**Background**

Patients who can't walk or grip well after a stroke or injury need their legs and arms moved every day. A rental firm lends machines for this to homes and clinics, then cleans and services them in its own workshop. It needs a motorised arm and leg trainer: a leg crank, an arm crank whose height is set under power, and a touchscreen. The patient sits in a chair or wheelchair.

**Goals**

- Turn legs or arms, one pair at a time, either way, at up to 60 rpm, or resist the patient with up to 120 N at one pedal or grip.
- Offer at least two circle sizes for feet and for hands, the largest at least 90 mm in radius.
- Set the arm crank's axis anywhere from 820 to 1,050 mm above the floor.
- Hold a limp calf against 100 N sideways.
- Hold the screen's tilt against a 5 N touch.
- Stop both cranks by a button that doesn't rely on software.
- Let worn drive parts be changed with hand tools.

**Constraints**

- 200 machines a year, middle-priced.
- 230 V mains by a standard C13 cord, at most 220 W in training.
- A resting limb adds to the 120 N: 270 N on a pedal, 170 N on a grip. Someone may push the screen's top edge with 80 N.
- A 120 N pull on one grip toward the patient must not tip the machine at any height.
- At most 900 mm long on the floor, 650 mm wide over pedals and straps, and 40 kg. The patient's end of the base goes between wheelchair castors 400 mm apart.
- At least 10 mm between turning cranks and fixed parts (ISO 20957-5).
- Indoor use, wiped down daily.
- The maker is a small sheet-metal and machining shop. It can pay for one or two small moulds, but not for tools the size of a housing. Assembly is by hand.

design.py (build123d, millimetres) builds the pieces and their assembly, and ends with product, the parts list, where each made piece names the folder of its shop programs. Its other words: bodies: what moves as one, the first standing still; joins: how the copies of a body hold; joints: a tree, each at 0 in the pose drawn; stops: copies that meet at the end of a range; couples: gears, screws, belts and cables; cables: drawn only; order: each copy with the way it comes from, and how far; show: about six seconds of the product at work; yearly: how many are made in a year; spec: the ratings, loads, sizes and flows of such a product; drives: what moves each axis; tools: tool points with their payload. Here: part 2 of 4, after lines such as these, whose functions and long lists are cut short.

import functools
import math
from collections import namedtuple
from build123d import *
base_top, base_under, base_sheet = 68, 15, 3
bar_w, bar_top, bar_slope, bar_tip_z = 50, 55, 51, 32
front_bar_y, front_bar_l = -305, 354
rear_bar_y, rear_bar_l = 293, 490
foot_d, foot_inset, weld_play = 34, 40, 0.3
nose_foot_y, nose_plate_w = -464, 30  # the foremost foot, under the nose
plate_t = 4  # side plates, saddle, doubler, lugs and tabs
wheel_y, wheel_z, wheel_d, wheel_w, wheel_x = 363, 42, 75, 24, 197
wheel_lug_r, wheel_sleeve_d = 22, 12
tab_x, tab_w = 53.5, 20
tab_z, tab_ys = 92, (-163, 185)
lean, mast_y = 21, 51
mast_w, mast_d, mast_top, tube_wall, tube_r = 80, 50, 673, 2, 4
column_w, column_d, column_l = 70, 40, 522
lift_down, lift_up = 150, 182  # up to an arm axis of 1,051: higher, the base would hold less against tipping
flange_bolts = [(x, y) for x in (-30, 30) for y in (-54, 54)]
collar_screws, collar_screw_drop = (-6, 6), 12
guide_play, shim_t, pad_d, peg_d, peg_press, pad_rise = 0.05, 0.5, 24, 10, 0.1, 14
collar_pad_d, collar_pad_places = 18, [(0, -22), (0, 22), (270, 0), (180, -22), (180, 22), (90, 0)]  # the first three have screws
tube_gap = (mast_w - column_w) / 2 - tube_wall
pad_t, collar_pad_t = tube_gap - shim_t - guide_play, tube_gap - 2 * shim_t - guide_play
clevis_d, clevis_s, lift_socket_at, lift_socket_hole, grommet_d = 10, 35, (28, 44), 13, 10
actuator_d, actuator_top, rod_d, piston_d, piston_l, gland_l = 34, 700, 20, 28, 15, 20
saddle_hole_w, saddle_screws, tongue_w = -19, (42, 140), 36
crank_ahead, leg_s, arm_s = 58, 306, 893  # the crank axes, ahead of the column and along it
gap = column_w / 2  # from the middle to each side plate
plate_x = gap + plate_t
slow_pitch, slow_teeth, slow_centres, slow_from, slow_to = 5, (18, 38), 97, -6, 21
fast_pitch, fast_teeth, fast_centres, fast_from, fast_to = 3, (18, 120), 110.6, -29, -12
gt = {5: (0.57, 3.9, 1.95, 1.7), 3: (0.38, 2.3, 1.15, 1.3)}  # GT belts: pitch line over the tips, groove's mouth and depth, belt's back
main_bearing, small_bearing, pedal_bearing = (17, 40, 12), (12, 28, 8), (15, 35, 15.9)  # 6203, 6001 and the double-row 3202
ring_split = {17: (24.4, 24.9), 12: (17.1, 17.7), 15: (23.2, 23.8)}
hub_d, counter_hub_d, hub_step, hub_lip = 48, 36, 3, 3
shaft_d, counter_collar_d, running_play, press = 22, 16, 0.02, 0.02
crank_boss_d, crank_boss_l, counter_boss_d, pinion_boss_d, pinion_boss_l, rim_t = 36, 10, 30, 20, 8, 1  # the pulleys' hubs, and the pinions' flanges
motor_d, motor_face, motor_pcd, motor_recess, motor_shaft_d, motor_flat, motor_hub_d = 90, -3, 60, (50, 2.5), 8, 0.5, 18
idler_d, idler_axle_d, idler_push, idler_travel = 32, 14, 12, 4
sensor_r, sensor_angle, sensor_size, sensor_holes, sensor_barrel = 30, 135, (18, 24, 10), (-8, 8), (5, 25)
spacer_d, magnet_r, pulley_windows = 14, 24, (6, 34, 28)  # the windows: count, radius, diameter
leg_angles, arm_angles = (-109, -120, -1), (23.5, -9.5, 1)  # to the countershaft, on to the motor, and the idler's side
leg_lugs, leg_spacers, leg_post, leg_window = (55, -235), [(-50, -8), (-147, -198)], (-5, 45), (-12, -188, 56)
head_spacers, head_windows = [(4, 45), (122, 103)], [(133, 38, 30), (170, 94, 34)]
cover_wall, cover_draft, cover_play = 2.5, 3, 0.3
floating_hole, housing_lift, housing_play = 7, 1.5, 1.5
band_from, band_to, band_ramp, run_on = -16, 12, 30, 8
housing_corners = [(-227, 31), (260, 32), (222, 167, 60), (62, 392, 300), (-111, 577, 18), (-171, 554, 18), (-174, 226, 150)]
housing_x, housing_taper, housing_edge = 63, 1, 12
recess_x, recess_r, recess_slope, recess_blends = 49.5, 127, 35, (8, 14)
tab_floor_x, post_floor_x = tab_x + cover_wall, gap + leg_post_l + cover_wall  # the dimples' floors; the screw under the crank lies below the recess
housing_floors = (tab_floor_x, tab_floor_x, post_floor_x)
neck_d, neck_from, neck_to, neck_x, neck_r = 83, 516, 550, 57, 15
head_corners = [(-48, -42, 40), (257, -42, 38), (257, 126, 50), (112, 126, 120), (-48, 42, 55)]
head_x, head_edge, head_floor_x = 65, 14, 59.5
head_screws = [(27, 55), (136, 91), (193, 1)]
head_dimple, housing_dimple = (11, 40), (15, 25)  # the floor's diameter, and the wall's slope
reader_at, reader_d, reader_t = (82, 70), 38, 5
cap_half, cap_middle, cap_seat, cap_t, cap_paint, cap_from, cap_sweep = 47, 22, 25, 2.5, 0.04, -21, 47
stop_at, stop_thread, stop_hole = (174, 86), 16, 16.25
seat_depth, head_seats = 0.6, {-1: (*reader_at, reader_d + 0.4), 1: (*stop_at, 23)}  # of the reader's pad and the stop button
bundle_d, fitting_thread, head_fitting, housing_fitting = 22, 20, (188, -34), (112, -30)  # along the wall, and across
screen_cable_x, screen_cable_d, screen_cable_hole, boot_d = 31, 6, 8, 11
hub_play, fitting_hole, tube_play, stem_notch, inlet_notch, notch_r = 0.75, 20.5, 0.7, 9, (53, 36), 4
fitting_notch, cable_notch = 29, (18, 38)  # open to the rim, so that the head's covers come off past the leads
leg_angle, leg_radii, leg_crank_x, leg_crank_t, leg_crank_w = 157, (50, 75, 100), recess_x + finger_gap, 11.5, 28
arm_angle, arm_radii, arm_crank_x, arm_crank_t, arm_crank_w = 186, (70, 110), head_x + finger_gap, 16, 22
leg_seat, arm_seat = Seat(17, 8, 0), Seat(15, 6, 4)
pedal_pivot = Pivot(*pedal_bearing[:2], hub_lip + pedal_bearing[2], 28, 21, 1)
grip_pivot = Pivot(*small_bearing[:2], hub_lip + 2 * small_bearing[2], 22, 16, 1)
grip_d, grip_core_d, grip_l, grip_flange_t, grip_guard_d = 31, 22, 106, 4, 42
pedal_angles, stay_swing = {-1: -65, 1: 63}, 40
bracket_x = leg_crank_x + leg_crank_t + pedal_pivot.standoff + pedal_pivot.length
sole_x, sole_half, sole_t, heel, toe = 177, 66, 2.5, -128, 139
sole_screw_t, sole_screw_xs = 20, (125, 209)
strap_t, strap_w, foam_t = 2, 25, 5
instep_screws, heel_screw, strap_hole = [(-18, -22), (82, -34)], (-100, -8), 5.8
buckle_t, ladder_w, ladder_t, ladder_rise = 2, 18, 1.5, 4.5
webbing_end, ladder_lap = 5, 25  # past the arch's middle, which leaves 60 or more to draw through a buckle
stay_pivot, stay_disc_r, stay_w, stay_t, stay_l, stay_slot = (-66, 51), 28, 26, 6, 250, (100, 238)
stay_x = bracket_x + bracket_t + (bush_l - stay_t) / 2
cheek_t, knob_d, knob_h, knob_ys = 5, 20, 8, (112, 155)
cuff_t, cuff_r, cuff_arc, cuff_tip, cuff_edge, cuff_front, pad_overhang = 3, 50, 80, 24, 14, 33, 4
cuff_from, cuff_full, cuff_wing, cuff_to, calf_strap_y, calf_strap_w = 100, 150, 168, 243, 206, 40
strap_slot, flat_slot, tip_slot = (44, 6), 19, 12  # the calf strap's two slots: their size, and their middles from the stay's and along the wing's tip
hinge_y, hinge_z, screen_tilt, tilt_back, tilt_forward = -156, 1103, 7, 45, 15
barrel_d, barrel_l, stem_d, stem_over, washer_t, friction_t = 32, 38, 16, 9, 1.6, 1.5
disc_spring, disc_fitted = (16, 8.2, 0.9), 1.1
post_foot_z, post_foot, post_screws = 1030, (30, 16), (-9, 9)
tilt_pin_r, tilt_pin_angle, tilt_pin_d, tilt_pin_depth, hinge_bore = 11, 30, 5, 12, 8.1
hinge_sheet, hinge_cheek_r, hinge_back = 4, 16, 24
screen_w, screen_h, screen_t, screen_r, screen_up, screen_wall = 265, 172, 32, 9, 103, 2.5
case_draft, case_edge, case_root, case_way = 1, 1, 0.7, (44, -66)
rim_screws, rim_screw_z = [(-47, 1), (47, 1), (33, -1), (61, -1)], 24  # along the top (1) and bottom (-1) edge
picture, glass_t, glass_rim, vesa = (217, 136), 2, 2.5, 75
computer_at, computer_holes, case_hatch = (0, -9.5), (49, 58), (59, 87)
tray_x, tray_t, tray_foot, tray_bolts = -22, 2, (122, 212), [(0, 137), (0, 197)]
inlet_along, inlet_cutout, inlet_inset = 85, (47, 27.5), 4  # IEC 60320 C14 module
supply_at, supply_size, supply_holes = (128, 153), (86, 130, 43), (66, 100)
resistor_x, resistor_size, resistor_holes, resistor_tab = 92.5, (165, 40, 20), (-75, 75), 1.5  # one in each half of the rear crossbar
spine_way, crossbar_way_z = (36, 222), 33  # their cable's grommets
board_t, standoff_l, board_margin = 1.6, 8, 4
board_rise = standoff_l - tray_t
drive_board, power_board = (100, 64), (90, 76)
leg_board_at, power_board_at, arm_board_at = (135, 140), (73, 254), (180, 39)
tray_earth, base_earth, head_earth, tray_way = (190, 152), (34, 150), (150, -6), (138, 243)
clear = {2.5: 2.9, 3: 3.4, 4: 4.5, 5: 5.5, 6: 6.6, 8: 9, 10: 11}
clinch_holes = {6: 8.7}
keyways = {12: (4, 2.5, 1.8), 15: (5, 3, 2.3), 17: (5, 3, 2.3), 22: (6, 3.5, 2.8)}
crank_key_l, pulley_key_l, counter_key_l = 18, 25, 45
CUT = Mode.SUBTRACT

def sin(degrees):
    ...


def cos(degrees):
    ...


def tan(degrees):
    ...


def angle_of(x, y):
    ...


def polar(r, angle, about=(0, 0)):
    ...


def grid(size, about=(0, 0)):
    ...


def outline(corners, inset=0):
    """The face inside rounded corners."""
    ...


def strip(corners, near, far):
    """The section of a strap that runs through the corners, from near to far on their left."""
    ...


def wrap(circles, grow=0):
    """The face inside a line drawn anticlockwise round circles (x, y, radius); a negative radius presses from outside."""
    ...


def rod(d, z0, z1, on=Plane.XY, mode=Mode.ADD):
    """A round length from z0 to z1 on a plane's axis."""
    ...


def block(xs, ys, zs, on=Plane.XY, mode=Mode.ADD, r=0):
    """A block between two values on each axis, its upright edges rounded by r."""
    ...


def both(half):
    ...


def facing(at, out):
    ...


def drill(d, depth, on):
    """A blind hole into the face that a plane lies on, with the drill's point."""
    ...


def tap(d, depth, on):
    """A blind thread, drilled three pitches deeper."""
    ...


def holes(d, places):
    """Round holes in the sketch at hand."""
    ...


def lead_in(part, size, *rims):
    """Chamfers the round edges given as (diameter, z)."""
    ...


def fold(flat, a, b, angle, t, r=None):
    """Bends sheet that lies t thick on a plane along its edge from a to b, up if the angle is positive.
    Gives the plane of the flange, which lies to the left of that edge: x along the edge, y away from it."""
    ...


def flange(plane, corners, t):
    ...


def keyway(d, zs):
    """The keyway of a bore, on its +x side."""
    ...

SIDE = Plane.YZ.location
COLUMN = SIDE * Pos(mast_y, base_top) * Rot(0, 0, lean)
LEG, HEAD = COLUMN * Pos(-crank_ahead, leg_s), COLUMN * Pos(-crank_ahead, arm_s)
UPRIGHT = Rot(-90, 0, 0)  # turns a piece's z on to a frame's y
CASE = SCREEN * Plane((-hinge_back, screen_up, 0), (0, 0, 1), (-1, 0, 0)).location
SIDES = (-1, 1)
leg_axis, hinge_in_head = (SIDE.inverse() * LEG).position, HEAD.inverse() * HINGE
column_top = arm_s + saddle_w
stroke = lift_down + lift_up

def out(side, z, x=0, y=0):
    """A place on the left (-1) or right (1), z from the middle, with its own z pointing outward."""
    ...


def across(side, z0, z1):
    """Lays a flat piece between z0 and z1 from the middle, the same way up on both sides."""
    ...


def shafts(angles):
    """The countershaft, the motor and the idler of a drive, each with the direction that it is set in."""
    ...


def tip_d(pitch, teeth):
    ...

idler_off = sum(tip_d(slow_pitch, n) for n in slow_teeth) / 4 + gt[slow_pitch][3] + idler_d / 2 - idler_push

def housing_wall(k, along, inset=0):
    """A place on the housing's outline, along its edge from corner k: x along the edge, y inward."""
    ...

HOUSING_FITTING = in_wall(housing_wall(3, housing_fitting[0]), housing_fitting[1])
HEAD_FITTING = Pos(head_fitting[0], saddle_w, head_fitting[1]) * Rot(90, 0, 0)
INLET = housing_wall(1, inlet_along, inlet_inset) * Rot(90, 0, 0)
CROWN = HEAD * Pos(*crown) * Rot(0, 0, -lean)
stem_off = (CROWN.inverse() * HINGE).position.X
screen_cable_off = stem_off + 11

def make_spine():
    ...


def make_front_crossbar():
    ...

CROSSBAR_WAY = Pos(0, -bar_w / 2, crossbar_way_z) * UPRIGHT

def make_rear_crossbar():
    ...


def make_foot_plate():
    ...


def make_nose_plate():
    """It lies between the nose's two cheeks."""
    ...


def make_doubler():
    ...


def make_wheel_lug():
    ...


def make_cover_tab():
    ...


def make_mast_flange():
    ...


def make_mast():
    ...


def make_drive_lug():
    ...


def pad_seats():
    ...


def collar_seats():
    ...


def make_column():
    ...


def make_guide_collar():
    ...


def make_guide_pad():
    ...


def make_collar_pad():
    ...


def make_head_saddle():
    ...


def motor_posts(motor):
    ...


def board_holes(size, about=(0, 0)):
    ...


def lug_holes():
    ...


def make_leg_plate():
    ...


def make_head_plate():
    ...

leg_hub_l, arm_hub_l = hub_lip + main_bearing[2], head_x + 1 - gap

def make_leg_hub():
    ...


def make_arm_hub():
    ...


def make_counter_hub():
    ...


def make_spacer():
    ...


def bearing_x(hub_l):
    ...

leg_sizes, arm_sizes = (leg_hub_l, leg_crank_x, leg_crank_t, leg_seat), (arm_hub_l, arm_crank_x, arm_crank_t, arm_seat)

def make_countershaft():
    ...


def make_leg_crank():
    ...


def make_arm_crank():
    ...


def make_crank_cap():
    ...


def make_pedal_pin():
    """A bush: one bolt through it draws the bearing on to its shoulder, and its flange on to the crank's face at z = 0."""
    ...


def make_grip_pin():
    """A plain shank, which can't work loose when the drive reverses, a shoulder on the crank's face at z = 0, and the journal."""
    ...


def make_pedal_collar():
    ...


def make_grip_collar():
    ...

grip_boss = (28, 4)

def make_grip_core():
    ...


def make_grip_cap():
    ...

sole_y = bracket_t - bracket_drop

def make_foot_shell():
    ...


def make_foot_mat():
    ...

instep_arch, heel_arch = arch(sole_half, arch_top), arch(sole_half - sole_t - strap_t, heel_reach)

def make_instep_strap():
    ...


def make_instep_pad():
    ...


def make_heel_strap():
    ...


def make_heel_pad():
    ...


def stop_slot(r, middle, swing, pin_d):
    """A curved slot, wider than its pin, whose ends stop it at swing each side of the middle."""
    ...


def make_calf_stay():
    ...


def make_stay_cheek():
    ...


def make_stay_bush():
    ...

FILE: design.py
def cuff(z, t, r, grow):
    """A flat along the stay, and a wing that curls behind the calf, each with a slot for the strap."""
    flat, low, wing, high = Plane.XY.offset(z), cuff_from - grow, cuff_wing - grow, cuff_to + grow
    flange(flat, [(-cuff_edge, low, 10), (cuff_edge + grow, low, 10), (cuff_front + grow, cuff_full, 60), (cuff_front + grow, high, 14), (-cuff_edge, high)], t)
    tip = fold(flat, (-cuff_edge, wing), (-cuff_edge, high), cuff_arc, t, r)
    flange(tip, [(0, 0), (high - wing, 0), (high - wing, cuff_tip + grow, 12 + grow), (0, cuff_tip + grow, 12 + grow)], t)
    for place in (flat.location * Pos(flat_slot, calf_strap_y) * Rot(0, 0, 90), tip.location * Pos(calf_strap_y - wing, tip_slot)):
        block(both(strap_slot[0] / 2), both(strap_slot[1] / 2), (0, t), Plane(place), CUT, strap_slot[1] / 2)


cuff_x = stay_x + stay_t


def make_right_cuff_plate():
    with BuildPart() as plate:
        cuff(cuff_x, cuff_t, cuff_r, 0)
        for y in knob_ys:
            rod(5, 0, cuff_t, facing((0, y, cuff_x), (0, 0, 1)), CUT)
    return plate.part


def make_left_cuff_plate():
    right = make_right_cuff_plate()
    with BuildPart() as plate:
        add(right.mirror(Plane.XY))
    return plate.part


def make_right_cuff_pad():
    with BuildPart() as pad:
        cuff(cuff_x + cuff_t, foam_t, cuff_r - foam_t, pad_overhang)
    return pad.part


def make_left_cuff_pad():
    right = make_right_cuff_pad()
    with BuildPart() as pad:
        add(right.mirror(Plane.XY))
    return pad.part


def make_calf_strap():
    """Hook-and-loop webbing round the calf, out through the wing's slot, behind the stay and in through the flat's slot; its ends overlap on the outer side."""
    wing = polar(cuff_r + cuff_t, -90 - cuff_arc, (-cuff_edge, cuff_x + cuff_t + cuff_r))
    far, lap, through = 208, strap_t + 0.2, cuff_t + foam_t + 2 * strap_t
    mouth, x = polar(tip_slot - strap_t / 2, 180 - cuff_arc, wing), flat_slot - strap_t / 2
    corners = [(2, far), (-50, far, 28), (*polar(through, 90 - cuff_arc, mouth), 6), (*mouth, strap_t), (wing[0] + (wing[1] - stay_x) / tan(cuff_arc), stay_x, cuff_r),
               (x, stay_x, 4), (x, cuff_x + through, 6), (68, 150, 30), (32, far + lap, 40), (-20, far + lap)]
    with BuildPart() as strap:
        extrude(strip(corners, -strap_t, 0), amount=calf_strap_w / 2, both=True)
    return strap.part


# ================================================================ covers: drawn as the right-hand one, z across from the seam
def drafted(corners, inset, z0, z1, slope=cover_draft):
    extrude(Pos(0, 0, z0) * outline(corners, inset + z0 * tan(cover_draft)), amount=z1 - z0, taper=slope)


def dimples(body, places, floor, inset, d, slope):
    for x, y in places:
        r = d / 2 + inset * tan(45 - slope / 2)
        with Locations((x, y, floor - inset)):
            Cone(r, r + 15 * tan(slope), 15, align=(Align.CENTER, Align.CENTER, Align.MIN), mode=CUT)
    cones = [f for f in body.faces().filter_by(GeomType.CONE) if abs(f.bounding_box().min.Z - floor + inset) < 0.01]
    fillet([e for f in cones for e in f.edges() if e.bounding_box().min.Z > floor - inset + 1], 4 - inset)


def seam_band(corners, inset):
    """The step by which the right cover laps over the left one."""
    knee = band_to - inset * tan(band_ramp / 2)
    drafted(corners, inset - cover_wall - cover_play, band_from - run_on, knee)
    drafted(corners, inset - cover_wall - cover_play, knee, knee + 7, band_ramp)


def neck_corners():
    box = [(-neck_d / 2, neck_from), (neck_d / 2, neck_from), (neck_d / 2, neck_to), (-neck_d / 2, neck_to)]
    return [(*tuple((SIDE.inverse() * COLUMN * Pos(*c)).position)[:2], neck_r) for c in box]


@functools.cache
def housing_body(inset, lapped):
    """Half of the lower housing as a solid, inset from its outer face, running on past its rim and its foot."""
    start = band_from - run_on
    with BuildPart() as neck:
        drafted(neck_corners(), inset, start, neck_x - inset)
        fillet(neck.faces().sort_by(Axis.Z)[-1].edges(), housing_edge - inset)
    with BuildPart() as body:
        drafted(housing_corners, inset, start, housing_x + 5)
        split(bisect_by=facing((0, base_top, housing_x - inset), (0, sin(housing_taper), cos(housing_taper))), keep=Keep.BOTTOM)
        r = recess_r + inset * tan(recess_slope / 2)
        with BuildSketch(Plane(leg_axis, (1, 0, 0), (0, -1, 0))):
            add(outline([(0, recess_x - inset), (r, recess_x - inset, recess_blends[0] + inset), (r + 25 / tan(recess_slope), recess_x + 25 - inset), (0, recess_x + 25 - inset)]))
        revolve(axis=Axis(leg_axis, (0, 0, 1)), mode=CUT)
        walls = {e for f in body.faces() if f.bounding_box().min.Z < 0 for e in f.edges()}
        side = max(body.faces().filter_by(GeomType.PLANE), key=lambda f: f.center().Z)
        fillet([e for e in side.edges() if e not in walls], recess_blends[1] - inset)
        walls = {e for f in body.faces() if f.bounding_box().min.Z < 0 for e in f.edges()}
        fillet([e for e in walls if e.bounding_box().min.Z > 0 and e.bounding_box().max.Y > base_top], housing_edge - inset)
        add(neck.part)
        dimples(body, housing_screws()[:2], tab_floor_x, inset, *housing_dimple)
        dimples(body, housing_screws()[2:], post_floor_x, inset, *housing_dimple)
        if lapped:
            seam_band(housing_corners, inset)
            seam_band(neck_corners(), inset)
    return body.part


@functools.cache
def head_body(inset, lapped):
    """Half of the head as a solid, inset from its outer face, running on past its rim."""
    with BuildPart() as body:
        drafted(head_corners, inset, band_from - run_on, head_x - inset)
        fillet(body.faces().sort_by(Axis.Z)[-1].edges(), head_edge - inset)
        dimples(body, head_screws, head_floor_x, inset, *head_dimple)
        if lapped:
            seam_band(head_corners, inset)
    return body.part


def half_shell(body, side):
    """The formed skin of one side, cut at its rim."""
    outer, inner = body(0, side > 0), body(cover_wall, side > 0)
    with BuildPart() as shell:
        add(outer)
        add(inner, mode=CUT)
        split(bisect_by=Plane.XY.offset(band_from if side > 0 else 0))
    return shell.part if side > 0 else shell.part.mirror(Plane.XY)


def housing_screws():
    return [(y, tab_z) for y in tab_ys] + [tuple((SIDE.inverse() * LEG * Pos(*leg_post)).position)[:2]]


def lower_cover(side):
    skin, column = half_shell(housing_body, side), Plane(SIDE.inverse() * COLUMN * UPRIGHT)
    with BuildPart() as cover:
        add(skin)
        split(bisect_by=facing((0, base_top + housing_lift, 0), (0, 1, 0)))
        block(both(mast_d / 2 + housing_play), both(mast_w / 2 + housing_play), (neck_to - 9, neck_to + 9), column, CUT, notch_r)
        block(both(inlet_notch[0] / 2), (-inlet_notch[1] / 2 - 8 * (side > 0), inlet_notch[1] / 2), (-2, 12), Plane(INLET), CUT, notch_r)
        with BuildSketch():
            with Locations(leg_axis):
                Circle(hub_d / 2 + housing_play)
            with Locations(*housing_screws()):
                Circle(floating_hole / 2)
        extrude(amount=side * (housing_x + 5), mode=CUT)
        if side < 0:
            rod(fitting_hole, -6, 2, Plane(HOUSING_FITTING), CUT)
    return cover.part


def make_left_lower_cover():
    return lower_cover(-1)


def make_right_lower_cover():
    return lower_cover(1)


def head_cover(side):
    skin, top = half_shell(head_body, side), Plane(HEAD.inverse() * CROWN * UPRIGHT).offset(head_corners[2][2])
    bottom = Plane(Pos(crank_ahead, head_corners[0][1]) * UPRIGHT)
    with BuildPart() as cover:
        add(skin)
        block(both(column_d / 2 + tube_play), both(column_w / 2 + tube_play), both(8), bottom, CUT, notch_r)
        rear, deep = cable_notch if side > 0 else (stem_notch, stem_notch)
        block((stem_off - stem_notch, stem_off + rear), sorted((-side * deep, side * 30)), both(12), top, CUT, notch_r)
        with BuildSketch():
            Circle(hub_d / 2 + hub_play)
            with Locations(*head_screws):
                Circle(clear[4] / 2)
            if side > 0:
                with Locations(stop_at):
                    Circle(stop_hole / 2)
        extrude(amount=side * (head_x + 5), mode=CUT)
        rod(head_seats[side][2], -seat_depth, 1, Plane(out(side, head_x, *head_seats[side][:2])), CUT)
        if side < 0:
            block(both(fitting_notch / 2), (-fitting_notch / 2, head_x), (-2, 10), Plane(HEAD_FITTING), CUT, notch_r)
    return cover.part


def make_left_head_cover():
    return head_cover(-1)


def make_right_head_cover():
    return head_cover(1)


def make_head_cap():
    """The saddle that hides the covers' notches under the screen's hinge. It lifts 5.7 on its stem, and the seam's band passes under its level skirts at 5.5."""
    r, high, tip = head_corners[2][2], cover_wall + cover_play + 1, cap_middle - cap_t
    inner, skirt = (r + cap_paint - z * tan(cover_draft) for z in (tip, cap_seat))
    edge = [(r + high, tip), (inner, tip), (skirt, cap_seat), (skirt, cap_half), (skirt + cap_t, cap_half), (skirt + cap_t, cap_middle), (r + high + cap_t - 1, cap_middle)]
    with BuildPart() as cap:
        with BuildSketch(Plane((0, 0, 0), polar(1, 90 - cap_from - cap_sweep), polar(1, -cap_from - cap_sweep))):
            add(outline([*edge, *((x, -y) for x, y in edge[::-1])]))
        revolve(axis=Axis.Z, revolution_arc=cap_sweep)
        rod(stem_d + 0.6, 0, 2 * r, facing((stem_off, 0, 0), (0, 1, 0)), CUT)
        rod(boot_d, 0, 2 * r, facing((screen_cable_off, 0, screen_cable_x), (0, 1, 0)), CUT)
    return cap.part


def make_reader_pad():
    with BuildPart() as pad:
        rod(reader_d, 0, 1)
    return pad.part


# ================================================================ screen
stem_l = hinge_z + stem_over - post_foot_z - post_foot[1] / 2
cheek_x = barrel_l / 2 + friction_t


def make_post_foot():
    with BuildPart() as foot:
        Box(*post_foot, 2 * gap)
        for side in SIDES:
            for x in post_screws:
                tap(6, 12, Plane(out(side, gap, x)))
    return foot.part


def make_post_stem():
    with BuildPart() as stem:
        rod(stem_d - running_play, 0, stem_l)
        lead_in(stem, 1, (stem_d - running_play, stem_l))
        rod(hinge_bore, -stem_d, stem_d, facing((0, 0, stem_l - stem_over), (0, 1, 0)), CUT)
    return stem.part


def make_hinge_barrel():
    with BuildPart() as barrel:
        rod(barrel_d, *both(barrel_l / 2))
        rod(hinge_bore, *both(barrel_l / 2), mode=CUT)
        lead_in(barrel, 0.5, (barrel_d, -barrel_l / 2), (barrel_d, barrel_l / 2))
        rod(stem_d, -barrel_d, stem_over + 0.5, facing((0, 0, 0), (0, 1, 0)), CUT)
        drill(tilt_pin_d - press, tilt_pin_depth + 0.5, facing((*polar(tilt_pin_r, tilt_pin_angle), barrel_l / 2), (0, 0, 1)))
    return barrel.part


def make_friction_washer():
    with BuildPart() as washer:
        with BuildSketch():
            Circle(barrel_d / 2)
            holes(8.3, [(0, 0)])
            holes(tilt_pin_d + 0.3, [polar(tilt_pin_r, tilt_pin_angle)])
        extrude(amount=friction_t)
    return washer.part


def make_screen_bracket():
    t, r, web = hinge_sheet, hinge_cheek_r, Plane((-hinge_back, 0, 0), (0, 0, -1), (1, 0, 0))
    flat, half, low, high = cheek_x - t, vesa / 2 + 8, r + 4, screen_up - vesa / 2 - 16
    edge = [(flat, low), (flat, high + 8), (half, high + 8, 6), (half, screen_up + half, 8)]
    with BuildPart() as bracket:
        with BuildSketch(web):
            add(outline([*edge, *((-c[0], *c[1:]) for c in edge[::-1])]))
            holes(clear[4], grid((vesa, vesa), (0, screen_up)))  # VESA 75
            holes(4.2, grid(computer_holes, (computer_at[0], screen_up + computer_at[1])))
        extrude(amount=t)
        fold(web, (flat, high), (flat, low), 90, t)
        mirror(about=Plane.XY)
        for side in SIDES:
            with BuildSketch(Plane.XY.offset(side * cheek_x)):
                add(outline([(-r, high), (-r, -r, r), (r, -r, r), (r, low, 20), (-r + 12, high, 4)]))
                holes(8.3, [(0, 0)])
                if side > 0:
                    stop_slot(tilt_pin_r, tilt_pin_angle + screen_tilt + (tilt_back - tilt_forward) / 2, (tilt_back + tilt_forward) / 2, tilt_pin_d)
            extrude(amount=side * t)
    return bracket.part


def case_block(inset, z0):
    """The case's drafted form from its front down to z0, inset from its outer face."""
    corners = [(i * screen_w / 2, j * screen_h / 2, screen_r) for i, j in ((-1, -1), (1, -1), (1, 1), (-1, 1))]
    with BuildPart() as form:
        extrude(Pos(0, 0, screen_t) * outline(corners, inset), amount=screen_t - z0, dir=(0, 0, -1), taper=case_draft)
        fillet(form.faces().sort_by(Axis.Z)[0].edges(), 3.5 - inset)
    return form.part


def case_moulding():
    w, h, wall, ledge = screen_w / 2 - 1.5, screen_h / 2 - 1.5, screen_wall, screen_t - glass_t
    boss_r, boss_top = 5, 10
    with BuildPart() as case:
        add(case_block(0, 0))
        fillet(case.faces().sort_by(Axis.Z)[-1].edges(), case_edge)
        add(case_block(wall, wall), mode=CUT)
        # ribs that the glass is bonded to, and bosses for the bracket
        with BuildSketch(Plane.XY.offset(ledge)) as ribs:
            with GridLocations(45, 2 * h - 8, 6, 2):
                Rectangle(1.6, 8)
            with GridLocations(2 * w - 8, 40, 2, 4):
                Rectangle(8, 1.6)
        extrude(ribs.sketch, amount=ledge - wall + 0.2, dir=(0, 0, -1), taper=-0.5)
        fillet(case.edges(Select.NEW), case_root)
        with Locations(*[(x, y, wall) for x, y in grid((vesa, vesa))]):
            Cone(boss_r + 0.2, boss_r, boss_top - wall, align=(Align.CENTER, Align.CENTER, Align.MIN))
        fillet([e for e in case.edges().filter_by(GeomType.CIRCLE) if abs(e.radius - boss_r - 0.2) + abs(e.arc_center.Z - wall) < 1e-3], case_root)
        with Locations(*[(x, y, boss_top) for x, y in grid((vesa, vesa))]):
            Hole(2.5)
        with BuildSketch():  # the hatch by which the computer comes out on the bracket, and vents
            RectangleRounded(*case_hatch, 4)
            with Locations((90, 0)):
                with GridLocations(7, 44, 6, 2):
                    SlotOverall(30, 2.5, rotation=90)
        extrude(amount=wall, mode=CUT)
    return case.part


def rim_seats():
    """Where the display's screws stand on the case's drafted rim, each with its z pointing outward."""
    y = screen_h / 2 - (screen_t - rim_screw_z) * tan(case_draft)
    return [Pos(x, edge * y, rim_screw_z) * Rot(-edge * (90 + case_draft), 0, 0) for x, edge in rim_screws]


def make_screen_case():
    moulding = case_moulding()
    with BuildPart() as case:
        add(moulding)
        rod(screen_cable_hole, 0, screen_wall, facing((*case_way, 0), (0, 0, 1)), CUT)
        for seat in rim_seats():
            rod(clear[2.5], -screen_wall - 1, 1, Plane(seat), CUT)
    return case.part


# ================================================================ electrics
def make_tray():
    t, plate = tray_t, Plane.XY.offset(tray_x)
    low, rim = base_top + 2 * t, inlet_cutout[0] / 2 + 12
    a, b = (tuple(housing_wall(1, inlet_along + k * rim, inlet_inset + 2 * t).position)[:2] for k in (-1, 1))
    with BuildPart() as tray:
        with BuildSketch(plate):
            add(outline([(tray_foot[0], low), (tray_foot[1], low), (tray_foot[1], a[1] - 4), a, b, (b[0] - 8, b[1] + 8), (118, 298, 10), (-4, 298, 10), (77, 84, 8), (tray_foot[0], 84)]))
            holes(4.2, board_holes(drive_board, leg_board_at) + board_holes(power_board, power_board_at))
            holes(clear[3], grid(supply_holes, supply_at))
            holes(4, [tray_earth])
            holes(grommet_d, [tray_way])
        extrude(amount=t)
        with BuildSketch(fold(plate, (tray_foot[1], low), (tray_foot[0], low), 90, t)):
            Rectangle(tray_foot[1] - tray_foot[0], 32, align=Align.MIN)
            holes(clinch_holes[6], [(tray_foot[1] - y, x - tray_x - 2 * t) for x, y in tray_bolts])
        extrude(amount=t)
        with BuildSketch(fold(plate, b, a, 90, t)):
            Rectangle(2 * rim, -2 * tray_x - 3, align=Align.MIN)
            with Locations((rim, -tray_x - 2 * t)):
                Rectangle(*inlet_cutout, mode=CUT)
        extrude(amount=t)
    return tray.part


def bare_board(size):
    with BuildPart() as board:
        with BuildSketch():
            Rectangle(*size)
            holes(3.2, board_holes(size))
        extrude(amount=board_t)
    return board.part


def make_drive_board():
    return bare_board(drive_board)


def make_power_board():
    return bare_board(power_board)


# ================================================================ bought parts
button_heads = {2.5: (4.7, 1.4, 1.5), 3: (5.7, 1.65, 2), 4: (7.6, 2.2, 2.5), 5: (9.5, 2.75, 3), 6: (10.5, 3.3, 4), 8: (14, 4.4, 5)}  # ISO 7380: across, high, key
cap_heads = {5: (8.5, 5, 4), 6: (10, 6, 5), 8: (13, 8, 6), 10: (16, 10, 8)}  # ISO 4762
lock_nuts = {4: (7, 3.2, 5), 8: (13, 6.8, 9.2), 10: (16, 8.4, 11.4)}  # ISO 10511: across flats, hexagon, overall
weld_nut = (10, 4)  # DIN 929 M5, drawn without its collar and pips


def hexagon(flats, z0, z1, mode=Mode.ADD):
    with BuildSketch(Plane.XY.offset(z0)) as section:
        RegularPolygon(flats / 2, 6, major_radius=False)
    extrude(section.sketch, amount=z1 - z0, mode=mode)


@functools.cache
def button_screw(d, length):
    head, high, key = button_heads[d]
    with BuildPart() as screw:
        with BuildSketch(Plane.XZ):
            add(outline([(0, -length), (d / 2, -length), (d / 2, 0), (head / 2, 0), (head / 2, 0.3 * high), (0.3 * head, high, high), (0, high)]))
        revolve(axis=Axis.Z)
        hexagon(key, 0.4 * high, high, CUT)
    return screw.part


@functools.cache
def cap_screw(d, length):
    head, high, key = cap_heads[d]
    with BuildPart() as screw:
        rod(d, -length, 0)
        rod(head, 0, high)
        hexagon(key, high / 2, high, CUT)
    return screw.part


@functools.cache
def countersunk_screw(d, length):
    with BuildPart() as screw:
        with BuildSketch(Plane.XZ):
            add(outline([(0, -length), (d / 2, -length), (d / 2, -0.62 * d), (1.12 * d, 0), (0, 0)]))
        revolve(axis=Axis.Z)
        hexagon(button_heads[d][2], -0.4 * d, 0, CUT)
    return screw.part


@functools.cache
def ring(outside, bore, z0, z1):
    """A washer, bearing ring, sleeve, dowel, set screw or magnet."""
    with BuildPart() as part:
        rod(outside, z0, z1)
        if bore:
            rod(bore, z0, z1, mode=CUT)
    return part.part


def inner_ring(bearing):
    return ring(ring_split[bearing[0]][0], bearing[0], 0, bearing[2])


def outer_ring(bearing):
    return ring(bearing[1], ring_split[bearing[0]][1], 0, bearing[2])


@functools.cache
def nut(d, flats, high, overall=None):
    with BuildPart() as part:
        hexagon(flats, 0, high)
        rod(flats - 1, 0, overall or high)
        rod(d, 0, overall or high, mode=CUT)
    return part.part


@functools.cache
def headed(d, length, head, high, bore):
    """A clinch nut or T-nut."""
    with BuildPart() as part:
        rod(d, -length, 0)
        rod(head, 0, high)
        rod(bore, -length, high, mode=CUT)
    return part.part


@functools.cache
def pillar(d, flats, length, stud):
    """A hexagon spacer with a stud at one end and a tapped hole at the other."""
    with BuildPart() as part:
        hexagon(flats, 0, length)
        rod(d, -stud, 0)
        rod(d, length - min(length - 1, 10), length, mode=CUT)
    return part.part


@functools.cache
def key(d, length, square_end=False):
    width, depth, _ = keyways[d]
    with BuildPart() as part:
        with BuildSketch(Plane.YZ.offset(d / 2 - depth)):
            SlotOverall(length, width, rotation=90)
            if square_end:
                Rectangle(width, length / 2, align=(Align.CENTER, Align.MIN))
        extrude(amount=width)
    return part.part


@functools.cache
def grommet(wall):
    with BuildPart() as part:
        rod(grommet_d, 0, wall)
        for z in (-1.5, wall):
            rod(grommet_d + 2, z, z + 1.5)
        rod(grommet_d - 4, -1.5, wall + 1.5, mode=CUT)
        lead_in(part, 1.2, (grommet_d + 2, -1.5))
    return part.part


@functools.cache
def clip(groove, outside, t):
    with BuildPart() as part:
        rod(outside, 0, t)
        rod(groove, 0, t, mode=CUT)
        block((0, outside), both(0.42 * groove), (0, t), mode=CUT)
    return part.part


def make_foot():
    with BuildPart() as foot:
        rod(foot_d, -base_under, 0)
        fillet(foot.edges().sort_by(Axis.Z)[0], 3)
        rod(8, 0, 10)
    return foot.part


def make_wheel():
    with BuildPart() as wheel:
        rod(wheel_d, 1, 1 + wheel_w)
        fillet(wheel.edges().filter_by(GeomType.CIRCLE), 6)
        for z in (1, wheel_w - 4):
            with BuildSketch(Plane.XY.offset(z)):
                Circle(wheel_d / 2 - 11)
                Circle(11, mode=CUT)
            extrude(amount=5, mode=CUT)
        rod(wheel_sleeve_d + 0.2, 0, wheel_w + 2, mode=CUT)
    return wheel.part


piston_low = actuator_top - gland_l - stroke - piston_l
rod_eye = arm_s + saddle_hole_w
actuator_foot, plug_elbow, plug_reach = (-15, 21), 17, 20
LIFT_SOCKET = Pos(actuator_foot[1], *lift_socket_at) * Rot(0, 90, 0)


def make_actuator_case():
    with BuildPart() as case:
        block(actuator_foot, both(mast_w / 2 - tube_wall - 0.5), (clevis_s - 13, clevis_s + 17), r=3)
        rod(actuator_d, clevis_s, actuator_top)
        rod(piston_d + 0.2, piston_low, actuator_top - gland_l, mode=CUT)
        rod(rod_d + 0.2, piston_low, actuator_top, mode=CUT)
        rod(clevis_d + 0.1, -mast_w, mast_w, facing((0, 0, clevis_s), (0, 1, 0)), CUT)
        rod(8, -7, 0, Plane(LIFT_SOCKET), CUT)
    return case.part


def make_actuator_plug():
    with BuildPart() as plug:
        rod(8, -6, 0)
        rod(10, 0, plug_elbow + 5)
        rod(8, 0, plug_reach, facing((0, 0, plug_elbow), (-1, 0, 0)))
    return plug.part


def make_actuator_rod():
    with BuildPart() as ram:
        rod(piston_d, piston_low + lift_down, piston_low + lift_down + piston_l)
        rod(rod_d, piston_low + lift_down, rod_eye + 9)
        rod(clevis_d + 0.05, -rod_d, rod_d, facing((0, 0, rod_eye), (0, 1, 0)), CUT)
    return ram.part


def make_motor_stator():
    """Its back lies flat on the right-hand plate, which takes its heat."""
    with BuildPart() as motor:
        rod(motor_d, motor_face, gap)
        lead_in(motor, 2, (motor_d, motor_face), (motor_d, gap))
        rod(motor_recess[0], gap - motor_recess[1], gap, mode=CUT)
        rod(motor_shaft_d + 0.1, motor_face, gap - 5, mode=CUT)
        rod(motor_d - 24.6, motor_face + 7.7, gap - 10.7, mode=CUT)
        for x, y in motor_posts((0, 0, 0)):
            rod(5, -9, 0, facing((x, y, gap), (0, 0, 1)), CUT)
    return motor.part


def make_motor_rotor():
    with BuildPart() as rotor:
        rod(motor_shaft_d - running_play, fast_from, gap - 6)
        rod(motor_d - 25, motor_face + 8, gap - 11)
        block((motor_shaft_d / 2 - motor_flat, motor_shaft_d), both(motor_shaft_d), (fast_from, motor_face - 1), mode=CUT)
    return rotor.part


def make_idler_axle():
    with BuildPart() as axle:
        rod(idler_axle_d, slow_to + 0.2, gap)
        rod(10, slow_from - 0.2, slow_to + 0.2)
        rod(idler_axle_d, slow_from - 2, slow_from - 0.2)
        rod(6, gap - 12, gap, mode=CUT)
    return axle.part


def toothed(pitch, teeth, z0, z1, flanged=False):
    """A length of GT pulley, a tooth on +x; the grooves are drawn without their tip radii"""
    r, (_, mouth, depth, back) = tip_d(pitch, teeth) / 2, gt[pitch]
    root, flank = 0.35 * mouth, tan(15)
    edge = [(r + 0.5, mouth / 2 + 0.5 * flank), (r - depth, mouth / 2 - depth * flank, root)]
    with BuildSketch(Plane.XY.offset(z0)) as rim:
        Circle(r)
        with PolarLocations(0, teeth, 180 / teeth):
            add(outline([*edge, *((c[0], -c[1], *c[2:]) for c in edge[::-1])]), mode=CUT)
    extrude(rim.sketch, amount=z1 - z0)
    for z in (z0 - rim_t, z1) if flanged else ():
        rod(2 * round(r + back + 1), z, z + rim_t)


pulley_screw_z, pinion_screw_z = slow_to + crank_boss_l / 2, (fast_to + rim_t + motor_face - 1) / 2
pinion_end = slow_to + rim_t + pinion_boss_l


def make_crank_pulley():
    end = slow_to + crank_boss_l
    with BuildPart() as pulley:
        toothed(slow_pitch, slow_teeth[1], slow_from, slow_to)
        rod(crank_boss_d, slow_to, end)
        rod(shaft_d, slow_from, end, mode=CUT)
        lead_in(pulley, 0.5, (crank_boss_d, end), (shaft_d, end), (shaft_d, slow_from))
        keyway(shaft_d, (slow_from, end))
        rod(5, 0, crank_boss_d, facing((0, 0, pulley_screw_z), (0, 1, 0)), CUT)
    return pulley.part


def make_counter_pinion():
    d, start = small_bearing[0], slow_from - rim_t
    with BuildPart() as pinion:
        toothed(slow_pitch, slow_teeth[0], slow_from, slow_to, flanged=True)
        rod(pinion_boss_d, slow_to, pinion_end)
        rod(d, start, pinion_end, mode=CUT)
        lead_in(pinion, 0.5, (d, start), (d, pinion_end))
        keyway(d, (start, pinion_end))
    return pinion.part


def make_counter_pulley():
    d, end = small_bearing[0], slow_from - rim_t
    with BuildPart() as pulley:
        toothed(fast_pitch, fast_teeth[1], fast_from, fast_to)
        rod(counter_boss_d, fast_to, end)
        rod(d, fast_from, end, mode=CUT)
        lead_in(pulley, 0.5, (d, fast_from), (d, end))
        keyway(d, (fast_from, end))
        with BuildSketch():
            with PolarLocations(pulley_windows[1], pulley_windows[0]):
                Circle(pulley_windows[2] / 2)
        extrude(amount=fast_from, mode=CUT)
    return pulley.part


def make_motor_pinion():
    end = motor_face - 1
    with BuildPart() as pinion:
        toothed(fast_pitch, fast_teeth[0], fast_from, fast_to, flanged=True)
        rod(motor_hub_d, fast_to, end)
        rod(motor_shaft_d, fast_from - rim_t, end, mode=CUT)
        lead_in(pinion, 0.3, (motor_shaft_d, end), (motor_hub_d, end))
        rod(4, 0, motor_hub_d, facing((0, 0, pinion_screw_z), (1, 0, 0)), CUT)
    return pinion.part


def belt(circles, pitch, z0, z1):
    """Drawn as its back alone, on the pulleys' tips"""
    with BuildPart() as band:
        with BuildSketch(Plane.XY.offset(z0 + 1)):
            add(wrap(circles, gt[pitch][3]))
            add(wrap(circles), mode=CUT)
        extrude(amount=z1 - z0 - 2)
    return band.part


def make_slow_belt():
    small, large = (tip_d(slow_pitch, n) / 2 for n in slow_teeth)
    idler = (slow_centres / 2, idler_off, -idler_d / 2 - gt[slow_pitch][3])
    return belt([(0, 0, large), (slow_centres, 0, small), idler], slow_pitch, *both((slow_to - slow_from) / 2))


def make_fast_belt():
    small, large = (tip_d(fast_pitch, n) / 2 for n in fast_teeth)
    return belt([(-fast_centres, 0, large), (0, 0, small)], fast_pitch, fast_from, fast_to)


def make_index_sensor():
    """Its flange lies beside the hub, and its barrel over the magnet's track."""
    with BuildPart() as sensor:
        Box(*sensor_size, align=(Align.CENTER, Align.CENTER, Align.MIN))
        rod(sensor_barrel[0], 0, sensor_barrel[1], facing((magnet_r - sensor_r, 0, 0), (0, 0, 1)))
        for y in sensor_holes:
            rod(3, 0, 8, facing((0, y, 0), (0, 0, 1)), CUT)
    return sensor.part


def make_grip_sleeve():
    r = grip_d / 2
    with BuildPart() as sleeve:
        with BuildSketch(Plane.XZ):
            add(outline([(grip_boss[0] / 2, 0), (grip_guard_d / 2, 0), (grip_guard_d / 2, 5, 2), (r, 8, 5), (r, grip_l),
                         (grip_core_d / 2, grip_l), (grip_core_d / 2, grip_boss[1]), (grip_boss[0] / 2, grip_boss[1])]))
        revolve(axis=Axis.Z)
        # raised flames and a pip for the fingers
        with BuildPart(mode=Mode.PRIVATE) as flames:
            with BuildSketch(Plane.XZ):
                for z in (16, 44, 72):
                    add(strip([(-7, z), (-1, z + 9, 6), (-7, z + 17, 6), (-3, z + 26)], -1.2, 1.2))
                    add(strip([(3, z + 2), (8, z + 10, 6), (3, z + 18, 6), (6, z + 25)], -1.2, 1.2))
                with Locations((-12, 90)):
                    Circle(2)
            extrude(amount=grip_d, both=True)
            rod(grip_d + 1.6, 0, grip_l, mode=Mode.INTERSECT)
            rod(grip_d - 1, 0, grip_l, mode=CUT)
        add(flames.part)
    return sleeve.part


def make_buckle():
    """Its pawl lies on the ladder strap, which runs under it and over its screw's head."""
    with BuildPart() as buckle:
        block(both(13), (-8, 30), (0, buckle_t), r=4)
        with BuildSketch(Plane.YZ):
            add(outline([(12, 0), (30, 0), (30, 11), (41, 17, 1), (39, 22, 1.5), (20, 22, 6), (12, 13, 3)]))
        extrude(amount=11.5, both=True)
        rod(6, -15, 15, facing((0, 19, 10), (1, 0, 0)))
        block(both(ladder_w / 2 + 0.2), (10, 32), (buckle_t, ladder_rise + ladder_t), mode=CUT)
        rod(strap_hole, 0, buckle_t, mode=CUT)
    return buckle.part


def ladder(corners, hanging=None):
    """From the webbing down through the buckle, in the buckle's frame; its free end lies flat, or hangs off at an angle."""
    (x0, y0), (x1, y1) = corners[1][:2], corners[2][:2]
    slope, z, top = angle_of(x0 - x1, y1 - y0), ladder_rise, y1 + strap_t
    knee = x1 + strap_t * tan(slope / 2) - sole_half
    path = [(top, webbing_end - ladder_lap - sole_half), (top, knee, corners[2][2] + strap_t), (top - (z - knee) * tan(slope), z, 7), (-20 if hanging is None else 0, z)]
    with BuildPart() as strap:
        with BuildSketch(Plane.YZ):
            add(strip(path, -ladder_t, 0))
        extrude(amount=ladder_w / 2, both=True)
        if hanging is not None:  # drawn with a sharp turn
            rod(ladder_w, z, z + ladder_t)
            with BuildSketch(Plane.YZ.rotated((0, 0, hanging))):
                add(strip([(0, z), (-18, z, 16), (-44, z + 16, 60), (-60, z + 38)], -ladder_t, 0))
            extrude(amount=ladder_w / 2, both=True)
    return strap.part


def make_knob():
    with BuildPart() as knob:
        rod(knob_d, 3, knob_h)
        lead_in(knob, 0.7, (knob_d, 3), (knob_d, knob_h))
        rod(10, 0, 3)
        rod(5, 0, knob_h, mode=CUT)
    return knob.part


def make_touch_glass():
    with BuildPart() as glass:
        block(both(screen_w / 2 - glass_rim - 0.4), both(screen_h / 2 - glass_rim - 0.4), (0, glass_t), r=screen_r - glass_rim)
        block(both(picture[0] / 2 + 1), both(picture[1] / 2 + 1), (0, glass_t), mode=CUT)
    return glass.part


def display_lugs():
    return [Pos(0, 0, glass_t - screen_t) * seat * Pos(0, 0, -screen_wall) for seat in rim_seats()]


def make_display():
    with BuildPart() as display:
        block(both(picture[0] / 2), both(picture[1] / 2), (0, glass_t))
        block(both(picture[0] / 2 + 6), both(picture[1] / 2 + 6), (-5, 0))
        for lug in display_lugs():
            block(both(3), both(3), (-11, 0), Plane(lug))
            rod(2.5, -6, 0, Plane(lug), CUT)
    return display.part


def make_disc_spring():
    """As fitted, its inner edge on z = 0."""
    outside, bore, t = disc_spring
    with BuildPart() as spring:
        with BuildSketch(Plane.XZ):
            add(outline([(bore / 2, 0), (outside / 2, disc_fitted - t), (outside / 2, disc_fitted), (bore / 2, t)]))
        revolve(axis=Axis.Z)
    return spring.part


def make_cable_boot():
    with BuildPart() as boot:
        with BuildSketch(Plane.XZ):
            add(outline([(screen_cable_d / 2, -4), (boot_d / 2 + peg_press / 2, -4), (boot_d / 2 + peg_press / 2, 2), (screen_cable_d / 2 + 1, 8), (screen_cable_d / 2, 8)]))
        revolve(axis=Axis.Z)
    return boot.part


def make_card_reader():
    with BuildPart() as reader:
        rod(reader_d, 0, reader_t)
        with Locations((0, 0, reader_t)):
            CounterBoreHole(clear[4] / 2, 4.5, reader_t / 2)
    return reader.part


def make_computer():
    with BuildPart() as computer:
        block(both(28), (-33, 52), (0, board_t), r=3)
        block(both(8), both(8), (board_t, 7))
        block(both(24), (36, 52), (board_t, 9))
        for x, y in grid(computer_holes):
            rod(3.1, 0, board_t, facing((x, y, 0), (0, 0, 1)), CUT)
    return computer.part

def make_supply():
    with BuildPart() as supply:
        Box(*supply_size, align=(Align.CENTER, Align.CENTER, Align.MIN))
        for end in SIDES:  # the terminal rows
            block(both(30), sorted((end * (supply_size[1] / 2 - 12), end * supply_size[1])), (18, supply_size[2]), mode=CUT)
        for x, y in grid(supply_holes):
            rod(3, 0, 6, facing((x, y, 0), (0, 0, 1)), CUT)
    return supply.part


def make_resistor():
    length, w, high = resistor_size
    with BuildPart() as resistor:
        block(both(w / 2), (0, high), both(length / 2 - 15), Plane.YZ, r=3)
        block(both(length / 2), both(w / 2 - 3), (0, resistor_tab))
        for x in resistor_holes:
            rod(clear[4], 0, resistor_tab, facing((x, 0, 0), (0, 0, 1)), CUT)
    return resistor.part


plug_at = -11


def make_inlet():
    w, h = inlet_cutout[0] / 2 - 0.1, inlet_cutout[1] / 2 - 0.1
    with BuildPart() as inlet:
        block(both(w), both(h), (-42, 0))
        block(both(w + 1.7), both(h + 1.7), (0, 3), r=2)
        block((8, 21), both(10), (3, 8), r=1)  # the rocker
        block((plug_at - 8, plug_at + 8), both(12), (-15, 3), mode=CUT, r=2)
        for side in SIDES:  # the snap barbs
            block(sorted((side * w, side * (w + 0.6))), both(5), (-tray_t - 4, -tray_t))
    return inlet.part


def make_mains_plug():
    with BuildPart() as plug:
        block((plug_at - 8 - press, plug_at + 8 + press), both(12), (-15, 26), r=2)
        rod(12, 26, 42, facing((plug_at, 0, 0), (0, 0, 1)))
    return plug.part


elbow_rise, elbow_reach = 15, 26


def fitting_stub():
    rod(fitting_thread, -10, 0)
    rod(bundle_d + 4, 0, 4)


def make_head_connector():
    with BuildPart() as fitting:
        fitting_stub()
        rod(bundle_d + 1, 4, 10)
    return fitting.part


def make_housing_connector():
    outlet = facing((0, 0, elbow_rise), (-1, 0, 0))
    with BuildPart() as fitting:
        fitting_stub()
        rod(bundle_d + 3, 4, elbow_rise + 13)
        fillet(fitting.edges().sort_by(Axis.Z)[-1], 8)
        rod(bundle_d + 2, 0, elbow_reach, outlet)
    return fitting.part


def make_stop_button():
    with BuildPart() as button:
        rod(stop_thread, -22, 0)
        rod(22, 0, 5)
        rod(28, 5, 13)
        fillet(button.edges().sort_by(Axis.Z)[-1], 5)
    return button.part


# ================================================================ where things stand
def in_side(frame):
    return SIDE * Pos((SIDE.inverse() * frame).position)


LIFT = COLUMN * UPRIGHT
DRIVES = [(LEG, *shafts(leg_angles)), (HEAD, *shafts(arm_angles))]
SHAFTS = [in_side(LEG) * Rot(0, 0, leg_angle), in_side(HEAD) * Rot(0, 0, arm_angle)]
COUNTERS, MOTORS, IDLERS = ([d[0] * Pos(*d[k][:2]) * Rot(0, 0, d[k][2]) for d in DRIVES] for k in (1, 2, 3))
SPACER_ENDS = [frame * out(s, plate_x, *at) for frame, places in ((LEG, leg_spacers), (HEAD, head_spacers)) for s in SIDES for at in places]
SENSORS = [frame * Rot(0, 0, sensor_angle) * Pos(sensor_r, 0, -gap) for frame in (LEG, HEAD)]
LEG_CRANKS, ARM_CRANKS = ({s: shaft * Rot(0, 0, 90 - 90 * s) for s in SIDES} for shaft in SHAFTS)
PEDALS = {s: in_side(LEG_CRANKS[s] * Pos(-leg_radii[-1], 0)) * Rot(0, 0, pedal_angles[s]) for s in SIDES}
STAYS = {s: PEDALS[s] * Pos(*stay_pivot) * Rot(0, 0, s * stay_swing) for s in SIDES}
GRIPS = {s: in_side(ARM_CRANKS[s] * Pos(-arm_radii[-1], 0)) for s in SIDES}
PEDAL_COLLARS = [PEDALS[s] * out(s, bracket_x - pedal_pivot.length) for s in SIDES]
GRIP_COLLARS = [GRIPS[s] * out(s, arm_crank_x + arm_crank_t + grip_pivot.standoff) for s in SIDES]
GRIP_CORES = [place * Pos(0, 0, grip_pivot.length) for place in GRIP_COLLARS]
STRAPS = {s: [place * Pos(0, 0, s * sole_x) * Rot(0, -90 * s, 0) for place in (*(PEDALS[s] * Pos(*at) for at in instep_screws), PEDALS[s] * Pos(*heel_screw) * Rot(0, 0, 90))]
          for s in SIDES}
BUCKLES = {s: [place * Pos(sole_half, 0) * Rot(0, 90, 0) for place in STRAPS[s]] for s in SIDES}
ANCHORS = {s: [place * Pos(-sole_half - t, 0) * Rot(0, -90, 0) for place, t in zip(STRAPS[s], (strap_t, strap_t, 0))] for s in SIDES}
SOLE_SCREWS = [PEDALS[s] * Pos(sole_screw_t, sole_y + sole_t, s * x) * UPRIGHT for s in SIDES for x in sole_screw_xs]
EARTHS = [(SIDE * Pos(*tray_earth, tray_x + tray_t), tray_t), (Pos(*base_earth, base_top), base_sheet)]
WHEELS = [SIDE * out(s, wheel_x, wheel_y, wheel_z) for s in SIDES]
FEET = [Pos(s * (length / 2 - foot_inset), y, base_under) for y, length in ((front_bar_y, front_bar_l), (rear_bar_y, rear_bar_l)) for s in SIDES]
NOSE_FOOT = Pos(0, nose_foot_y, base_under)
LEG_BOARD = SIDE * Pos(*leg_board_at, tray_x - board_rise) * Rot(180, 0, 0)
POWER_BOARD = SIDE * Pos(*power_board_at, tray_x - board_rise) * Rot(0, 180, 0)
ARM_BOARD = HEAD * Pos(*arm_board_at, -plate_x - board_rise) * Rot(0, 180, 0)
TRAY_BOARDS = [(LEG_BOARD, drive_board), (POWER_BOARD, power_board)]
ELBOW, FITTING = SIDE * HOUSING_FITTING * Rot(0, 0, -4), HEAD * HEAD_FITTING
COMPUTER = CASE * Pos(*computer_at, standoff_l - hinge_sheet)
POST = SIDE * Pos(hinge_y, post_foot_z)
BOOT = CROWN * Pos(screen_cable_off, head_corners[2][2], screen_cable_x) * UPRIGHT
COLLAR_PADS = [LIFT * Pos(0, 0, mast_top) * seat * Pos(0, 0, guide_play) for seat in collar_seats()]
PAD_NUTS = [place * Pos(0, 0, tube_gap + tube_wall - guide_play) for place in COLLAR_PADS[:3]]
FOOT_PADS = [LIFT * Pos(0, 0, column_top - column_l) * seat for seat in pad_seats()]
COVER_SCREWS = [SIDE * out(s, x, *at) for s in SIDES for at, x in zip(housing_screws(), housing_floors)]
FLIP = Rot(180, 0, 0)
REAR_BAR = Pos(0, rear_bar_y)
RESISTORS = [REAR_BAR * Pos(s * resistor_x, 0, bar_top - base_sheet) * FLIP for s in SIDES]  # in the room's air, away from the covers and the patient

if __name__ == "__main__":
    leg_plate, head_plate, leg_hub, arm_hub, counter_hub = make_leg_plate(), make_head_plate(), make_leg_hub(), make_arm_hub(), make_counter_hub()
    foot_plate, foot, wheel_lug, wheel, cover_tab, drive_lug = make_foot_plate(), make_foot(), make_wheel_lug(), make_wheel(), make_cover_tab(), make_drive_lug()
    guide_pad, spacer, countershaft, crank_pulley = make_guide_pad(), make_spacer(), make_countershaft(), make_crank_pulley()
    counter_pinion, counter_pulley, motor_pinion = make_counter_pinion(), make_counter_pulley(), make_motor_pinion()
    stator, rotor, idler_axle, index_sensor = make_motor_stator(), make_motor_rotor(), make_idler_axle(), make_index_sensor()
    slow_belt, fast_belt, leg_crank, arm_crank = make_slow_belt(), make_fast_belt(), make_leg_crank(), make_arm_crank()
    pedal_pin, grip_pin, pedal_collar, grip_collar = make_pedal_pin(), make_grip_pin(), make_pedal_collar(), make_grip_collar()
    grip_core, grip_sleeve, grip_cap, foot_shell, foot_mat = make_grip_core(), make_grip_sleeve(), make_grip_cap(), make_foot_shell(), make_foot_mat()
    instep_strap, instep_pad, heel_strap, heel_pad = make_instep_strap(), make_instep_pad(), make_heel_strap(), make_heel_pad()
    buckle, instep_ladder, calf_stay, stay_cheek, stay_bush = make_buckle(), ladder(instep_arch), make_calf_stay(), make_stay_cheek(), make_stay_bush()
    knob, calf_strap, drive_board_piece, resistor = make_knob(), make_calf_strap(), make_drive_board(), make_resistor()
    main_seats = [frame * out(s, bearing_x(length)) for frame, length in ((LEG, leg_hub_l), (HEAD, arm_hub_l)) for s in SIDES]
    counter_seats = [place * out(s, gap) for place in COUNTERS for s in SIDES]
    pedal_seats = [place * Pos(0, 0, hub_lip) for place in PEDAL_COLLARS]
    grip_seats = [place * Pos(0, 0, hub_lip + k * small_bearing[2]) for place in GRIP_COLLARS for k in (0, 1)]
    leg_faces, arm_faces = ([cranks[s] * out(s, x) for s in SIDES] for cranks, x in ((LEG_CRANKS, leg_crank_x), (ARM_CRANKS, arm_crank_x)))
    crank_faces = [(place, *sizes[2:]) for places, sizes in ((leg_faces, leg_sizes), (arm_faces, arm_sizes)) for place in places]
    clinch_nut, wide_washer, crank_key = headed(clinch_holes[6], 0.9, 11, 4, 6), ring(12, 4.3, 0, 1), key(leg_seat.d, crank_key_l, square_end=True)
    collar_pad, crank_cap, friction_washer, spring = make_collar_pad(), make_crank_cap(), make_friction_washer(), make_disc_spring()
    long_pillar, spring_x = pillar(4, 7, head_floor_x - cover_wall - plate_x, 6), cheek_x + hinge_sheet
    assembly = Compound(children=[
        Location() * make_spine(),  # Spine-1
        Pos(0, front_bar_y) * make_front_crossbar(),  # Front crossbar-1
        REAR_BAR * make_rear_crossbar(),  # Rear crossbar-1
        *[place * foot_plate for place in FEET],  # Foot plate
        NOSE_FOOT * make_nose_plate(),  # Nose plate-1
        *[place * foot for place in (*FEET, NOSE_FOOT)],  # Foot
        Pos(0, mast_y, base_top - base_sheet - plate_t) * make_doubler(),  # Doubler-1
        *[SIDE * Pos(wheel_y, wheel_z) * across(s, wheel_x - plate_t, wheel_x) * wheel_lug for s in SIDES],  # Wheel lug
        *[place * wheel for place in WHEELS],  # Wheel
        *[place * ring(wheel_sleeve_d, 8.2, 0, wheel_w + 2) for place in WHEELS],  # Wheel sleeve
        *[place * Pos(0, 0, wheel_w + 2) * ring(16, 8.4, 0, washer_t) for place in WHEELS],  # Wheel washer
        *[place * Pos(0, 0, wheel_w + 2 + washer_t) * button_screw(8, 45) for place in WHEELS],  # Wheel bolt
        *[place * Pos(0, 0, -plate_t) * FLIP * nut(8, *lock_nuts[8]) for place in WHEELS],  # Wheel nut
        *[SIDE * Pos(y, tab_z) * across(s, tab_x - plate_t, tab_x) * cover_tab for s in SIDES for y in tab_ys],  # Cover tab
        Pos(0, mast_y, base_top) * make_mast_flange(),  # Mast flange-1
        LIFT * make_mast(),  # Mast-1
        *[LEG * Pos(*at) * drive_lug for at in lug_holes()],  # Drive lug
        *[Pos(x, mast_y + y, base_top - base_sheet - plate_t) * FLIP * cap_screw(8, 16) for x, y in flange_bolts],  # Mast bolt
        LIFT * Pos(0, 0, column_top - column_l) * make_column(),  # Column-1
        HEAD * make_head_saddle(),  # Head saddle-1
        *[HEAD * out(-s, plate_t - gap, x, saddle_hole_w) * clinch_nut for s in SIDES for x in saddle_screws],  # Saddle nut
        LIFT * Pos(0, 0, mast_top) * make_guide_collar(),  # Guide collar-1
        *[LIFT * Pos(mast_d / 2, y, mast_top - collar_screw_drop) * Rot(0, 90, 0) * button_screw(4, 4) for y in collar_screws],  # Guide screw
        *[place * ring(17, 11, 0, shim_t) for place in FOOT_PADS],  # Pad shim
        *[place * Pos(0, 0, shim_t) * guide_pad for place in FOOT_PADS],  # Guide pad
        *[place * collar_pad for place in COLLAR_PADS],  # Collar pad
        *[place * Pos(0, 0, collar_pad_t + k * shim_t) * ring(collar_pad_d, 0, 0, shim_t) for k in (0, 1) for place in COLLAR_PADS[3 * k:]],  # Shim disc
        *[place * Pos(0, 0, collar_pad_t + shim_t + 10) * ring(5, 0, -10, 0) for place in COLLAR_PADS[:3]],  # Pad screw
        *[place * nut(5, *weld_nut) for place in PAD_NUTS],  # Weld nut
        *[place * Pos(0, 0, weld_nut[1]) * nut(5, 8, 2.5) for place in PAD_NUTS],  # Pad nut
        LIFT * make_actuator_case(),  # Actuator case-1
        LIFT * make_actuator_rod(),  # Actuator rod-1
        COLUMN * Pos(0, rod_eye, -gap) * ring(clevis_d, 0, 0, 2 * gap),  # Actuator pin-1
        *[COLUMN * out(s, mast_w / 2, 0, clevis_s) * ring(20, 10.5, 0, 2) for s in SIDES],  # Actuator washer
        COLUMN * out(-1, mast_w / 2 + 2, 0, clevis_s) * cap_screw(10, 100),  # Actuator bolt-1
        COLUMN * out(1, mast_w / 2 + 2, 0, clevis_s) * nut(10, *lock_nuts[10]),  # Actuator nut-1
        LIFT * LIFT_SOCKET * make_actuator_plug(),  # Actuator plug-1
        SIDE * Pos(*tray_way, tray_x) * grommet(tray_t),  # Grommet-1
        *[place * grommet(base_sheet) for place in (Pos(*spine_way, base_top - base_sheet), REAR_BAR * CROSSBAR_WAY)],  # Base grommet
        *[LEG * across(s, gap, plate_x) * leg_plate for s in SIDES],  # Leg plate
        *[HEAD * across(s, gap, plate_x) * head_plate for s in SIDES],  # Head plate
        *[LEG * out(s, gap) * leg_hub for s in SIDES],  # Leg hub
        *[HEAD * out(s, gap) * arm_hub for s in SIDES],  # Arm hub
        *[place * counter_hub for place in counter_seats],  # Counter hub
